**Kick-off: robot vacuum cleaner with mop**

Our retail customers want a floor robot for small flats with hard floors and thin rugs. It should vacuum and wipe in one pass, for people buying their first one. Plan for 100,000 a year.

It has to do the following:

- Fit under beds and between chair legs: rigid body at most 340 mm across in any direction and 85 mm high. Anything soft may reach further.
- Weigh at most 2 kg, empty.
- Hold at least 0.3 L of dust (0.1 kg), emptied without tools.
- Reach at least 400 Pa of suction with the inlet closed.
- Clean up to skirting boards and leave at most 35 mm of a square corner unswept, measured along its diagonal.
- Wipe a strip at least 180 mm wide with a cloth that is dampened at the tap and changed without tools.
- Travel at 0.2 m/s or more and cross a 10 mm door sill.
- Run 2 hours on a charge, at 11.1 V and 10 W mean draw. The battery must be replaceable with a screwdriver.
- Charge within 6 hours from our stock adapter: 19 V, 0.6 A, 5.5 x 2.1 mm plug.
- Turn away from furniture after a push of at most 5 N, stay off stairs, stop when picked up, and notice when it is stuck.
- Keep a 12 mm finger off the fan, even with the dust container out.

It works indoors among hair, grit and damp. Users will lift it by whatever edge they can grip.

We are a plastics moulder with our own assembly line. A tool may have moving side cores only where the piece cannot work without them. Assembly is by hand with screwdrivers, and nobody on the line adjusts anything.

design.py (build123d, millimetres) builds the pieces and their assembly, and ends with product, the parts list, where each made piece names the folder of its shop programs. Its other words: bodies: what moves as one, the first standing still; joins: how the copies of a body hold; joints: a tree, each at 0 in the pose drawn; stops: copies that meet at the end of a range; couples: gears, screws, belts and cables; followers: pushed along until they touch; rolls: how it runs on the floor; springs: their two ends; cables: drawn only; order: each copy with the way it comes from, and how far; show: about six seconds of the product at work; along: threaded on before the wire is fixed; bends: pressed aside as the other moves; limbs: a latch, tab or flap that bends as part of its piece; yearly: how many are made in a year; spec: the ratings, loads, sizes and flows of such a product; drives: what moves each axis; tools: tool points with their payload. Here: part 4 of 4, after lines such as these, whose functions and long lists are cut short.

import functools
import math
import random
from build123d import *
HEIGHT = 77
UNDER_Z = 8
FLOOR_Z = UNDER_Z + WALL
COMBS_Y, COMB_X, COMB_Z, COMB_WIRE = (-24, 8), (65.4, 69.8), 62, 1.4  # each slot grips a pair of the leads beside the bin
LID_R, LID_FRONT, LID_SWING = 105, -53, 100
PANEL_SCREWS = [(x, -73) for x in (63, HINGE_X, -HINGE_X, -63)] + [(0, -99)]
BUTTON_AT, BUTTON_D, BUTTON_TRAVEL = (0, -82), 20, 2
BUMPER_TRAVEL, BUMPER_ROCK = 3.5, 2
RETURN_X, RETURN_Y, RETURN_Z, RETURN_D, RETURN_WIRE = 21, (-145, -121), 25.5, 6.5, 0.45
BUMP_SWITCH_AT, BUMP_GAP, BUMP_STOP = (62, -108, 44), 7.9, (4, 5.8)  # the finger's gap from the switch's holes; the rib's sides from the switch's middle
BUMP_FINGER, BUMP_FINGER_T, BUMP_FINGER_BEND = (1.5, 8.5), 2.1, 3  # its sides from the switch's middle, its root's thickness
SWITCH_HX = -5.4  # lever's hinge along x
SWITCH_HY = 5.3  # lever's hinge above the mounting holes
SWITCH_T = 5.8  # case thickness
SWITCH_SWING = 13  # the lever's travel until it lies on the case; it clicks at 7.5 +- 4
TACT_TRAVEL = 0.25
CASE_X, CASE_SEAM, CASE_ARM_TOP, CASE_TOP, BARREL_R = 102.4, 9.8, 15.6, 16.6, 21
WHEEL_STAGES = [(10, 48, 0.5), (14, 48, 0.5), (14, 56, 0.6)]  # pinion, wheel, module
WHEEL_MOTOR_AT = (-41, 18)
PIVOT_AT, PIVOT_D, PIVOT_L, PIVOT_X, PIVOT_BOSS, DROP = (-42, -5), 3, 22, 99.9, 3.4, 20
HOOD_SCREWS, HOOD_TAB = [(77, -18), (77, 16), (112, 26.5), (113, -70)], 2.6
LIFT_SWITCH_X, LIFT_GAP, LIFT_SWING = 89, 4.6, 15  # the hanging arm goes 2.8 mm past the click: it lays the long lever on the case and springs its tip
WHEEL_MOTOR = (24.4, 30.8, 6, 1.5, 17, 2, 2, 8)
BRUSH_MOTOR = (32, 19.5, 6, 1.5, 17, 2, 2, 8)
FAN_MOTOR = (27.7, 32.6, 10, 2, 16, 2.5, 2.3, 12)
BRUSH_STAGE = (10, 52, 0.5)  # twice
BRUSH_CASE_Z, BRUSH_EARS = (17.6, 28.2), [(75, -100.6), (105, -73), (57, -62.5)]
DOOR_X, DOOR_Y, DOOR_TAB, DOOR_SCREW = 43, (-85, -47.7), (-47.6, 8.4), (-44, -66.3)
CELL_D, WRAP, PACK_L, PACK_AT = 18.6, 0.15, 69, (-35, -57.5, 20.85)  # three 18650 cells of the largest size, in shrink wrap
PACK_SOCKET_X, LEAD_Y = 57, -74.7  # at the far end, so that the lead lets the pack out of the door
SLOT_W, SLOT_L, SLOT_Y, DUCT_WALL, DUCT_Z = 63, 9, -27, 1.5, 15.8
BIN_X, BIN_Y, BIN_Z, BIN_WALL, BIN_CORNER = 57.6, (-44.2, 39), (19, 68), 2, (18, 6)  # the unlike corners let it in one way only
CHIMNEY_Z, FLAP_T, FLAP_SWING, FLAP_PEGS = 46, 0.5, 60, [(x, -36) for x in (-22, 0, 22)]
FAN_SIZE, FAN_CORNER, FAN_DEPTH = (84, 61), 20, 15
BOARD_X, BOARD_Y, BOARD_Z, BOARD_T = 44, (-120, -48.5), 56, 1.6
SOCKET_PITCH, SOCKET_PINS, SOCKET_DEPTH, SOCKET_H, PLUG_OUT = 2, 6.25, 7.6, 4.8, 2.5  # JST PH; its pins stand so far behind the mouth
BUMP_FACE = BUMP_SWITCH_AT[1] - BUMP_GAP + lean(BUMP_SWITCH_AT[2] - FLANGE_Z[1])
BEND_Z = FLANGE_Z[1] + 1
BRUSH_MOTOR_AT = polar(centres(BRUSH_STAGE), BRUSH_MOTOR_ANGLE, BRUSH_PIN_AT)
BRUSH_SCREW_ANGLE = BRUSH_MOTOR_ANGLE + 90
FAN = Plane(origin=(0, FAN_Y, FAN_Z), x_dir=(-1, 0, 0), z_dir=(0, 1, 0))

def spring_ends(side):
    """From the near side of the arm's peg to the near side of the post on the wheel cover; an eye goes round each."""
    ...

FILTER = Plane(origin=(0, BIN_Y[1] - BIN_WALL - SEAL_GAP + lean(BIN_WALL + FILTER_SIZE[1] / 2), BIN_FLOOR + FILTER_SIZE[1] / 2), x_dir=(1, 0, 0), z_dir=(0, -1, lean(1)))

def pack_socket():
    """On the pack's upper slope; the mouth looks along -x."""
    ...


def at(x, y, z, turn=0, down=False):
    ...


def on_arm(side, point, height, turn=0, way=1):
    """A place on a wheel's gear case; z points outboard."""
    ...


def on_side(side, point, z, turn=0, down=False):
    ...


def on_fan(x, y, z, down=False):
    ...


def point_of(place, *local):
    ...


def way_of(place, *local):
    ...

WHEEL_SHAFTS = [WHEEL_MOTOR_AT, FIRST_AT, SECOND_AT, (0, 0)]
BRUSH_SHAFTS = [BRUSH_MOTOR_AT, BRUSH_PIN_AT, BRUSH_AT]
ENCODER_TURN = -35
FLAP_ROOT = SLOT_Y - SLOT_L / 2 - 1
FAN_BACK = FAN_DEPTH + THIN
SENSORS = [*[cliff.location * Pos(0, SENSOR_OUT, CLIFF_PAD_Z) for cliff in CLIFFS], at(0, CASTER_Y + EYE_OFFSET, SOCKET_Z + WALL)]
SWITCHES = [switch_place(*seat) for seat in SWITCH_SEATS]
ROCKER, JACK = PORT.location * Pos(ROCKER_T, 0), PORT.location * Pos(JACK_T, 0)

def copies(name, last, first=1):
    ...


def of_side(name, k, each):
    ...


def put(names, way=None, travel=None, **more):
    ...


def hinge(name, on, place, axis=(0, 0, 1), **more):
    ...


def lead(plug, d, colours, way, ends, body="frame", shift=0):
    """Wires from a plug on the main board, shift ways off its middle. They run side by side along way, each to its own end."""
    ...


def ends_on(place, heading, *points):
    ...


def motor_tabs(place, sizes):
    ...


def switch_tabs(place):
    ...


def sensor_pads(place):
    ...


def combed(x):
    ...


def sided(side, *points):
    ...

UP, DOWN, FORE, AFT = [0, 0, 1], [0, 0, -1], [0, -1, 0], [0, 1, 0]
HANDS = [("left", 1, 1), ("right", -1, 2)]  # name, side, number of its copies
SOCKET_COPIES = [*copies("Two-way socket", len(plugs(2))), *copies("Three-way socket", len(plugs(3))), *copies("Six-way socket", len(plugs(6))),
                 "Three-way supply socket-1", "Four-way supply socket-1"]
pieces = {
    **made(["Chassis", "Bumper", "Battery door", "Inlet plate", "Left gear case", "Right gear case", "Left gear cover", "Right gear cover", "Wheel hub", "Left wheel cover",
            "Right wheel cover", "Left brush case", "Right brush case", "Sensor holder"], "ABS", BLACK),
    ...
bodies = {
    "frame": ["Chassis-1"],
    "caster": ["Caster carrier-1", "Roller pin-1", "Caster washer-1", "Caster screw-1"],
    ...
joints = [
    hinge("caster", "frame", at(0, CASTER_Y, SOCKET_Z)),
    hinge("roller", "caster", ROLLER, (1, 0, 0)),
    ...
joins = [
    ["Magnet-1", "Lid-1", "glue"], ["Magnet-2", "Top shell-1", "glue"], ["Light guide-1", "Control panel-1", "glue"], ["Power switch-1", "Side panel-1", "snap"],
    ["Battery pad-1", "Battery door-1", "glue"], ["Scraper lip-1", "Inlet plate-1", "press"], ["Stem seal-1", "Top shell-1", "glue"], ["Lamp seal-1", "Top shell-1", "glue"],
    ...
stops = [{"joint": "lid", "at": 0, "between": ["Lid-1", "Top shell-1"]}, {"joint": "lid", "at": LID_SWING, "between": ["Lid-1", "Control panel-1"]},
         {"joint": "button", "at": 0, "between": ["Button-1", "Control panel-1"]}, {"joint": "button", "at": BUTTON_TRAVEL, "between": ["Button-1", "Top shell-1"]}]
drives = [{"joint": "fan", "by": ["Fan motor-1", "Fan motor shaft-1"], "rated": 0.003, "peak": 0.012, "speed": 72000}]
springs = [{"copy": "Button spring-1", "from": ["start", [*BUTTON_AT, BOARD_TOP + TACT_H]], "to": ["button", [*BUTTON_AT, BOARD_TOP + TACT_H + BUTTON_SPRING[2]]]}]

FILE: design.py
limbs = [{"name": "flap", "of": "Inlet flap-1", "box": [[-SLOT_W, FLAP_ROOT, CHIMNEY_Z - 1], [SLOT_W, SLOT_Y + SLOT_L, CHIMNEY_Z + 3]], "at": [0, FLAP_ROOT, CHIMNEY_Z + FLAP_T],
          "axis": [1, 0, 0], "range": [0, FLAP_SWING]}]  # the air lifts it
couples, followers, bends, modules = [], [], [], []

# Supply: the pack gives 11.1 V (12.6 V full) through a 2 A fuse and the power switch, which cuts every drive. The jack takes 19 V, 0.6 A, through a diode to a CN3703
#   charger, which needs neither pack nor controller: 0.47 A up to 12.6 V, with the switch on or off, watched by the pack's thermistor (third core of the battery lead).
#   Jack and power switch share the side panel's four-way plug; their wires are soldered on once both sit in the panel.
# Rail VM, 11.1 V, 0.9 A in use (2.2 hours), 2.2 A for a moment if both wheels and brushes jam: the wheel motors (0.08 A each, limited to 0.4 A) by two DRV8870 bridges and the
#   wheel leads; the brush motors (0.06 A each, 0.1 A at rated torque, 0.16 A resettable fuses) and the fan motor (0.55 A, 0.75 A resettable fuse) by three AO3400A low-side switches with flyback
#   diodes and their two-core leads. Every motor has a shunt, by which the controller sees a jam and cuts it. The right brush's lead is crossed, so the brushes counter-rotate.
# Rail +3V3, from a regulator on VM, 50 mA: the STM32, the Hall encoders (in the wheel leads), three cliff sensors and the caster's eye (three-core leads: emitter pulse,
#   ground, signal), two bumper switches and two lift switches (two-core leads), the start switch, lamps and buzzer. There are no brakes.
cables = [
    *lead("side panel", COMB_WIRE, "red black", [([58, -52, 62.5], [1, 0.3, 0.3]), *combed(COMB_X[0]), ([88, 37, 48], [1, 0, -0.2])], ends_on(JACK, UP, (-2, 0, -13), (2, 0, -13)), shift=1),
    *lead("side panel", COMB_WIRE, "red orange", [([60, -56.5, 62.5], [1, 0.5, 0.2]), *combed(COMB_X[1]), ([88, 46, 55], [1, 0.8, -0.3])],
          ends_on(ROCKER, UP, (0, 0, -16.5), (5, 0, -16.5)), shift=-1),
    *lead("fan", COMB_WIRE, "red black", sided(-1, ((58, -52, 62.5), (1, 0.3, 0.3)), *combed(COMB_X[0]), ((66, 48, 58), (0, 1, -0.15)), ((42, 99, 47), (-0.7, 0.7, -0.1)), ((19, 111, 42), (-1, 0, 0))),
          motor_tabs(on_fan(0, 0, FAN_BACK, True), FAN_MOTOR)),
    *lead("battery", 1.3, "red black white", [([-55.5, -67.5, 55.5], [0, -1, -0.7]), ([-45, LEAD_Y, 50], [1, 0, -0.5]), ([-24, LEAD_Y, 44], [1, 0, 0])],
          ends_on(at(*PACK_AT) * pack_socket(), (-1, 0, 0), *[(PLUG_OUT, SOCKET_PITCH * k, SOCKET_H / 2 - 0.2) for k in (-1, 0, 1)])),
    *lead("front cliff", 1, "red black yellow", [([-10, -131, 50], DOWN)], sensor_pads(SENSORS[0])),
    *lead("caster eye", 1, "red black yellow", [([12, -130, 52], DOWN), ([12, -121, 44], AFT), ([6, -100, 43], [-0.6, 0.8, -0.2])], sensor_pads(SENSORS[3])),
]

for hand, side, k in HANDS:
    Hand, out, inward = hand.title(), [side, 0, 0], [-side, 0, 0]
    arm, wheel, brush, finger = f"{hand} arm", f"{hand} wheel", f"{hand} brush", f"{hand} bump finger"
    case, cover, hood_copy, brush_case, hub, core = (f"{Hand} {name}-1" for name in ("gear case", "gear cover", "wheel cover", "brush case", "brush hub", "brush core"))
    wheel_motor = [f"{name}-{k}" for name in ("Wheel motor", "Wheel motor cap", "Encoder board", "Wheel motor shaft", "Encoder magnet")]
    brush_motor = [f"{name}-{k}" for name in ("Brush motor", "Brush motor cap", "Brush motor shaft")]
    wheel_train = [(f"{wheel} rotor", f"Motor pinion-{k}"), (f"{hand} first cluster", f"First cluster gear-{k}"), (f"{hand} second cluster", f"Second cluster gear-{k}"), (wheel, f"Axle gear-{k}")]
    brush_train = [(f"{brush} rotor", f"Motor pinion-{k + 2}"), (f"{brush} cluster", f"Brush cluster gear-{k}"), (brush, f"Brush gear-{k}")]
    tufts, pins = of_side("Bristle tuft", k, 3), of_side("Gear pin", k, 2)

    bodies.update({name: [gear_copy] for name, gear_copy in wheel_train + brush_train})
    bodies[arm] = [case, cover, *wheel_motor[:3], *pins, f"Axle bush-{k}", *of_side("Gear case screw", k, 3), *of_side("Wheel motor screw", k, 2), f"Peg washer-{k}", f"Peg screw-{k}"]
    bodies[wheel] += [f"Axle-{k}", f"Axle clip-{k}", f"Wheel hub-{k}", f"Tyre-{k}"]
    bodies[f"{wheel} rotor"] += wheel_motor[3:]
    bodies[brush] += [core, hub, *tufts, f"Felt washer-{k}", f"Brush screw-{k}"]
    bodies[f"{brush} rotor"] += brush_motor[2:]

    joints.append(hinge(arm, "frame", on_arm(side, PIVOT_AT, CASE_SEAM / 2), (-1, 0, 0), range=[0, DROP], lifted=True))
    joints += [hinge(name, arm, on_arm(side, shaft, 0), (1, 0, 0)) for (name, _), shaft in zip(wheel_train, WHEEL_SHAFTS)]
    joints += [hinge(name, "frame", on_side(side, shaft, BRUSH_CASE_Z[0]), (0, 0, -side)) for (name, _), shaft in zip(brush_train, BRUSH_SHAFTS)]
    for name, lever_copy, place, swing, pusher in ((f"{hand} bump lever", f"Microswitch lever-{k}", SWITCHES[k - 1], SWITCH_SWING, finger),
                                                   (f"{hand} lift lever", f"Lift switch lever-{k}", SWITCHES[k + 1], LIFT_SWING, case)):  # its last 2 degrees are spring
        bodies[name] = [lever_copy]
        joints.append(hinge(name, "frame", place * Pos(SWITCH_HX, SWITCH_HY, SWITCH_T / 2), way_of(place, 0, 0, -1), range=[0, swing]))
        followers.append({"joint": name, "between": [lever_copy, pusher], "toward": -1})
    finger_x = sorted(side * (BUMP_SWITCH_AT[0] + x + more) for x, more in zip(BUMP_FINGER, (-1, 1)))
    limbs.append({"name": finger, "of": "Bumper-1", "box": [[finger_x[0], BUMP_FACE - BUMP_FINGER_T - 1, BEND_Z], [finger_x[1], BUMP_FACE + 1, BOARD_Z]],
                  "at": [sum(finger_x) / 2, BUMP_FACE - BUMP_FINGER_T / 2, BEND_Z], "axis": [1, 0, 0], "range": [0, BUMP_FINGER_BEND]})
    followers.append({"joint": finger, "between": [finger, f"Microswitch lever-{k}"], "toward": -1})
    for train, stages in ((wheel_train, WHEEL_STAGES), (brush_train, [BRUSH_STAGE] * 2)):
        couples += [{"follows": fast, "drive": slow, "ratio": -stage[1] / stage[0], "between": [small, large]} for (fast, small), (slow, large), stage in list(zip(train, train[1:], stages))[::-1]]
    stops += [{"joint": arm, "at": 0, "between": [case, hood_copy]}, {"joint": arm, "at": DROP, "between": [case, hood_copy]}]
    drives += [{"joint": wheel, "by": [wheel_motor[0], wheel_motor[3]], "rated": 0.07, "peak": 0.25, "speed": 450},  # peak: (0.4 - 0.03) A x 17.7 mN m/A x 65.8 x 0.6
               {"joint": brush, "by": [brush_motor[0], brush_motor[2]], "rated": 0.025, "peak": 0.08, "speed": 960}]
    springs += [{"copy": f"Wheel spring-{k}", "from": [arm, list(spring_ends(side)[0])], "to": ["frame", list(spring_ends(side)[1])]},
                {"copy": f"Bumper spring-{k}", "from": ["bumper", [side * RETURN_X, RETURN_Y[0], RETURN_Z]], "to": ["frame", [side * RETURN_X, RETURN_Y[1], RETURN_Z]]}]
    bends += [[name, f"Tyre-{k}"] for name in tufts]
    joins += [[f"Axle bush-{k}", case, "press"], [f"Axle clip-{k}", f"Axle-{k}", "snap"]]  # gear pins and pivot pins are shut in at both ends
    joins += [[f"Motor pinion-{k}", wheel_motor[3], "press"], [f"Motor pinion-{k + 2}", brush_motor[2], "press"], [f"Axle gear-{k}", f"Axle-{k}", "press"], [f"Wheel hub-{k}", f"Axle-{k}", "press"],
              [f"Tyre-{k}", f"Wheel hub-{k}", "press"], *[[hub, name, "overmould"] for name in (core, *tufts)]]  # the tyre is stretched on

    encoder, brush_tab = on_arm(side, WHEEL_MOTOR_AT, 0, ENCODER_TURN), on_side(side, BRUSH_MOTOR_AT, BRUSH_CASE_Z[1], BRUSH_SCREW_ANGLE, True)
    cables += [
        *lead(wheel, 1, "red black grey blue white yellow", sided(side, ((62, -86, 62.5), (1, -0.3, 0)), ((76, -78, 61), AFT)),
              ends_on(encoder, (1, 0, 0), *[(-10.2, 1.5 * (2.5 - n), -WHEEL_MOTOR[1] - 5.4) for n in range(6)]), arm),
        *lead(brush, 1.2, "red black", sided(side, ((56, -99, 61), (1, 0.5, 0))), motor_tabs(brush_tab, BRUSH_MOTOR)[::side]),
        *lead(f"{hand} cliff", 1, "red black yellow", sided(side, ((75, -91, 63), (1, 0.1, 0)), ((106, -82, 44), (1, 0.3, -0.9)), ((119, -72, 26.5), (0.55, 0.8, -0.25)),
                                                                ((126.5, -57, 25.5), (0.3, 1, 0)), ((127, -41, 30.5), (0, 1, 0.2))),
              sensor_pads(SENSORS[k])),
        *lead(f"{hand} bump", 1, "green black", sided(side, ((53.5, -104, 58), (0.5, 0.8, -0.4)), ((58, -98.5, 53), (0.3, 0.2, -1))), switch_tabs(SWITCHES[k - 1])),
        *lead(f"{hand} lift", 1, "white black", sided(side, ((66, -65, 64.5), (1, 0.6, 0.3)), ((75, -45, 68), AFT), ((75, -18, 68), AFT), ((80.5, -10.5, 67.5), (1, 0, 0))), switch_tabs(SWITCHES[k + 1])),
    ]

    modules += [
        {"group": wheel, "steps": [put(f"Wheel hub-{k}"), put(f"Tyre-{k}", out, 20), put(f"Axle-{k}", inward, 35)]},
        {"group": arm, "steps": [
            put(case), put([f"Axle bush-{k}", *pins], out, 20), put(wheel_motor, inward, 15), put(of_side("Wheel motor screw", k, 2), out, 15), put(f"Motor pinion-{k}", out, 15),
            put(f"First cluster gear-{k}", out, 15), put(f"Second cluster gear-{k}", out, 15), put(f"@{wheel}", inward, 35),
            put(f"Axle clip-{k}", path=[[0, 6, 0], [side * 15, 0, 0]]), put(f"Axle gear-{k}", out, 15), put(cover, out, 15),
            put(of_side("Gear case screw", k, 3), out, 15)]},
        {"group": f"{brush} drive", "steps": [put(brush_case), put(brush_motor, UP, 15), put(of_side("Brush motor screw", k, 2), DOWN, 15), put(f"Motor pinion-{k + 2}", DOWN, 15)]},
        {"group": brush, "steps": [put([core, *tufts]), put(hub, in_place="poured")]},  # injection moulded round core and tufts
    ]

order = [
    *modules,
    {"group": "roller", "steps": [put("Roller core-1"), put("Roller tread-1", in_place="poured"), put("Roller pin-1", [1, 0, 0], 30)]},  # the tread is injection moulded round the core
    {"group": "caster", "steps": [put("Caster carrier-1"), put("@roller", DOWN, 25)]},
    {"group": "impeller", "steps": [put("Impeller-1"), put("Impeller shroud-1", FORE, 10)]},
    {"group": "fan", "steps": [put("Fan back-1"), put(["Fan motor-1", "Fan motor cap-1", "Fan motor shaft-1"], AFT, 20), put(copies("Fan motor screw", 2), FORE, 15), put("@impeller", FORE, 15),
                               put("Fan housing-1", FORE, 20), put(copies("Fan housing screw", 4), AFT, 15), put("Port gasket-2", FORE, 10)]},
    {"group": "board", "steps": [put("Main board-1"), put(SOCKET_COPIES, UP, 10), put(["Start switch-1", "Start plunger-1"], UP, 10)]},
    {"group": "lid", "steps": [put("Lid-1"), put("Magnet-1", DOWN, 10)]},
    {"group": "panel", "steps": [put("Control panel-1"), put("Light guide-1", DOWN, 10)]},
    {"group": "side panel", "steps": [put("Side panel-1"), put("Charging jack-1", way_of(JACK, 0, 0, 1), 20), put("Jack nut-1", way_of(JACK, 0, 0, -1), 15),
                                      put(["Power switch-1", "Power rocker-1"], way_of(ROCKER, 0, 0, 1), 25)]},
    {"group": "top", "steps": [put("Top shell-1"), put(["Stem seal-1", "Lamp seal-1"], UP, 20), put(["Magnet-2", "Button-1"], UP, 20), put("@lid", UP, 15), put("@panel", UP, 20), put(copies("Panel screw", len(PANEL_SCREWS)), DOWN, 15),
                               put("Button spring-1", DOWN, 15)]},
    {"group": "inlet", "steps": [put("Inlet plate-1"), put("Scraper lip-1", UP, 20)]},
    {"group": "door", "steps": [put("Battery door-1"), put("Battery pad-1", UP, 10)]},
    {"group": "filter", "steps": [put("Filter frame-1"), put("Filter mesh-1", FORE, 10), put("Pleated filter-1", way_of(FILTER.location, 0, 0, -1), 10),
                                  put("Filter seal-1", way_of(FILTER.location, 0, 0, -1), 10)]},
    {"group": "bin cover", "steps": [put("Bin cover-1"), put("Cover seal-1", DOWN, 25)]},
    {"group": "bin", "steps": [put("Bin-1"), put("Inlet flap-1", UP, 30), put("@filter", way_of(FILTER.location, 0, 1, 0), 50), put("@bin cover", UP, 25)]},
    {"group": "cloth", "steps": [put("Cloth backing-1"), put("Cloth pile-1", DOWN, 10), put("Cloth binding-1", DOWN, 10), *[put([f"Loop strip-{k}", f"Hook strip-{k}"], UP, 10) for k in (1, 2, 3)]]},
    put("Chassis-1"),
    put(copies("Cliff window", 3), UP, 20), put(copies("Sensor holder", 4), UP, 20), put(copies("Sensor board", 4), UP, 20), put(copies("Sensor screw", 4), UP, 15),
    put("@caster", DOWN, 35), put("Caster washer-1", UP, 15), put("Caster screw-1", UP, 15),
    put(["Gear pin-5", "Gear pin-6", *copies("Brush gear", 2)], UP, 25), put(copies("Brush cluster gear", 2), UP, 20),
    *[put(f"@{hand} brush drive", UP, 25) for hand, _, _ in HANDS], put(copies("Brush case screw", 6), UP, 15),
    *[step for hand, side, k in HANDS for step in (put(f"@{hand} arm", UP, 70), put(f"Pivot pin-{k}", [side, 0, 0], 35), put(f"{hand.title()} wheel cover-1", UP, 50))],
    put(copies("Wheel cover screw", 2 * len(HOOD_SCREWS)), UP, 15), put(copies("Wheel spring", 2), UP, 15), put(copies("Anchor washer", 2), UP, 10), put(copies("Anchor screw", 2), UP, 15),
    *[step for _, side, k in HANDS for step in (put(f"Peg washer-{k}", [side, 0, 0], 10), put(f"Peg screw-{k}", [side, 0, 0], 15))],  # the spring's eye doesn't pass the washer
    *[put([f"{name}-{k}", f"{name} lever-{k}", f"{name} terminals-{k}"], UP, 15) for name in ("Microswitch", "Lift switch") for k in (1, 2)], put(copies("Switch screw", 4), UP, 15),
    put("Duct gasket-1", UP, 55), put("Port gasket-1", FORE, 15), put("@fan", UP, 65), put(copies("Fan foot screw", 2), UP, 15),
    put("Bumper-1", UP, 55), put(copies("Bumper washer", 2), UP, 15), put(copies("Bumper screw", 2), UP, 15), put(copies("Bumper spring", 2), UP, 20),
    put("@board", UP, 20), put(copies("Board screw", 4), UP, 15),
    put("@side panel", UP, 20), put("Side panel screw-1", UP, 35),  # all leads are plugged in and laid before the top goes on
    put("@bin", UP, 55), put("@top", UP, 60), put(copies("Case screw", 6), DOWN, 60),
    put("@inlet", DOWN, 15), put(copies("Inlet screw", 3), DOWN, 15),
    put("Battery pack-1", DOWN, 45),
    put("@door", turn={"at": [DOOR_X, 0, UNDER_Z], "axis": FORE, "angle": 10}, path=[[-2.6, 0, -0.4], [0, 0, -12]]), put("Door screw-1", DOWN, 15),
    put(copies("Felt washer", 2), DOWN, 15), *[put(f"@{hand} brush", DOWN, 15) for hand, _, _ in HANDS], put(copies("Brush screw", 2), DOWN, 15),
    put("@cloth", DOWN, 15),
]

product = {
    "name": "Robot vacuum cleaner with mop",
    "yearly": 100000,
    "pieces": pieces, "bodies": bodies, "joins": joins, "joints": joints, "stops": stops, "couples": couples, "followers": followers,
    "springs": springs, "bends": bends, "limbs": limbs, "drives": drives, "cables": cables, "order": order,
    "rolls": {"along": FORE, "wheels": [["left wheel", "Tyre-1"], ["right wheel", "Tyre-2"], ["roller", "Roller tread-1"]]},
    "tools": [{"on": "Bin-1", "at": [0, 0, sum(BIN_Z) / 2], "payload_kg": 0.1}],
    "show": [
        {"move": {"power": 22, "button": BUTTON_TRAVEL, "start": TACT_TRAVEL}, "seconds": 0.3},
        {"move": {"button": 0, "start": 0, "caster": 180, "flap": FLAP_SWING, "fan": 720, "left brush": 180, "right brush": 180}, "seconds": 0.5},
        {"move": {"roll": 400, "fan": 4320, "left brush": 1260, "right brush": 1260}, "seconds": 2.2, "steady": True},
        {"move": {"bumper.slide": BUMPER_TRAVEL, "fan": 4680, "left brush": 1380, "right brush": 1380}, "seconds": 0.3},
        {"move": {"bumper.slide": 0, "roll": 280, "caster": 360, "fan": 6120, "left brush": 1800, "right brush": 1800}, "seconds": 1},
        {"move": {"flap": 0, "lid": LID_SWING}, "seconds": 1},
        {"move": {"bin": HEIGHT - BIN_Z[0] + 2}, "seconds": 1},
    ],
    "spec": {"grams": 1800, "size": [None, None, HEIGHT], "volts": 11.1, "watts": 10, "run_hours": 2,
             "flows": [{"of": "air", "in": [0, SLOT_Y, FLOOR_Z], "out": point_of(FAN.location, FAN_SIZE[0] / 2 - 8, FAN_SIZE[1] / 4, FAN_DEPTH / 2), "open": {"flap": FLAP_SWING}}]},
}
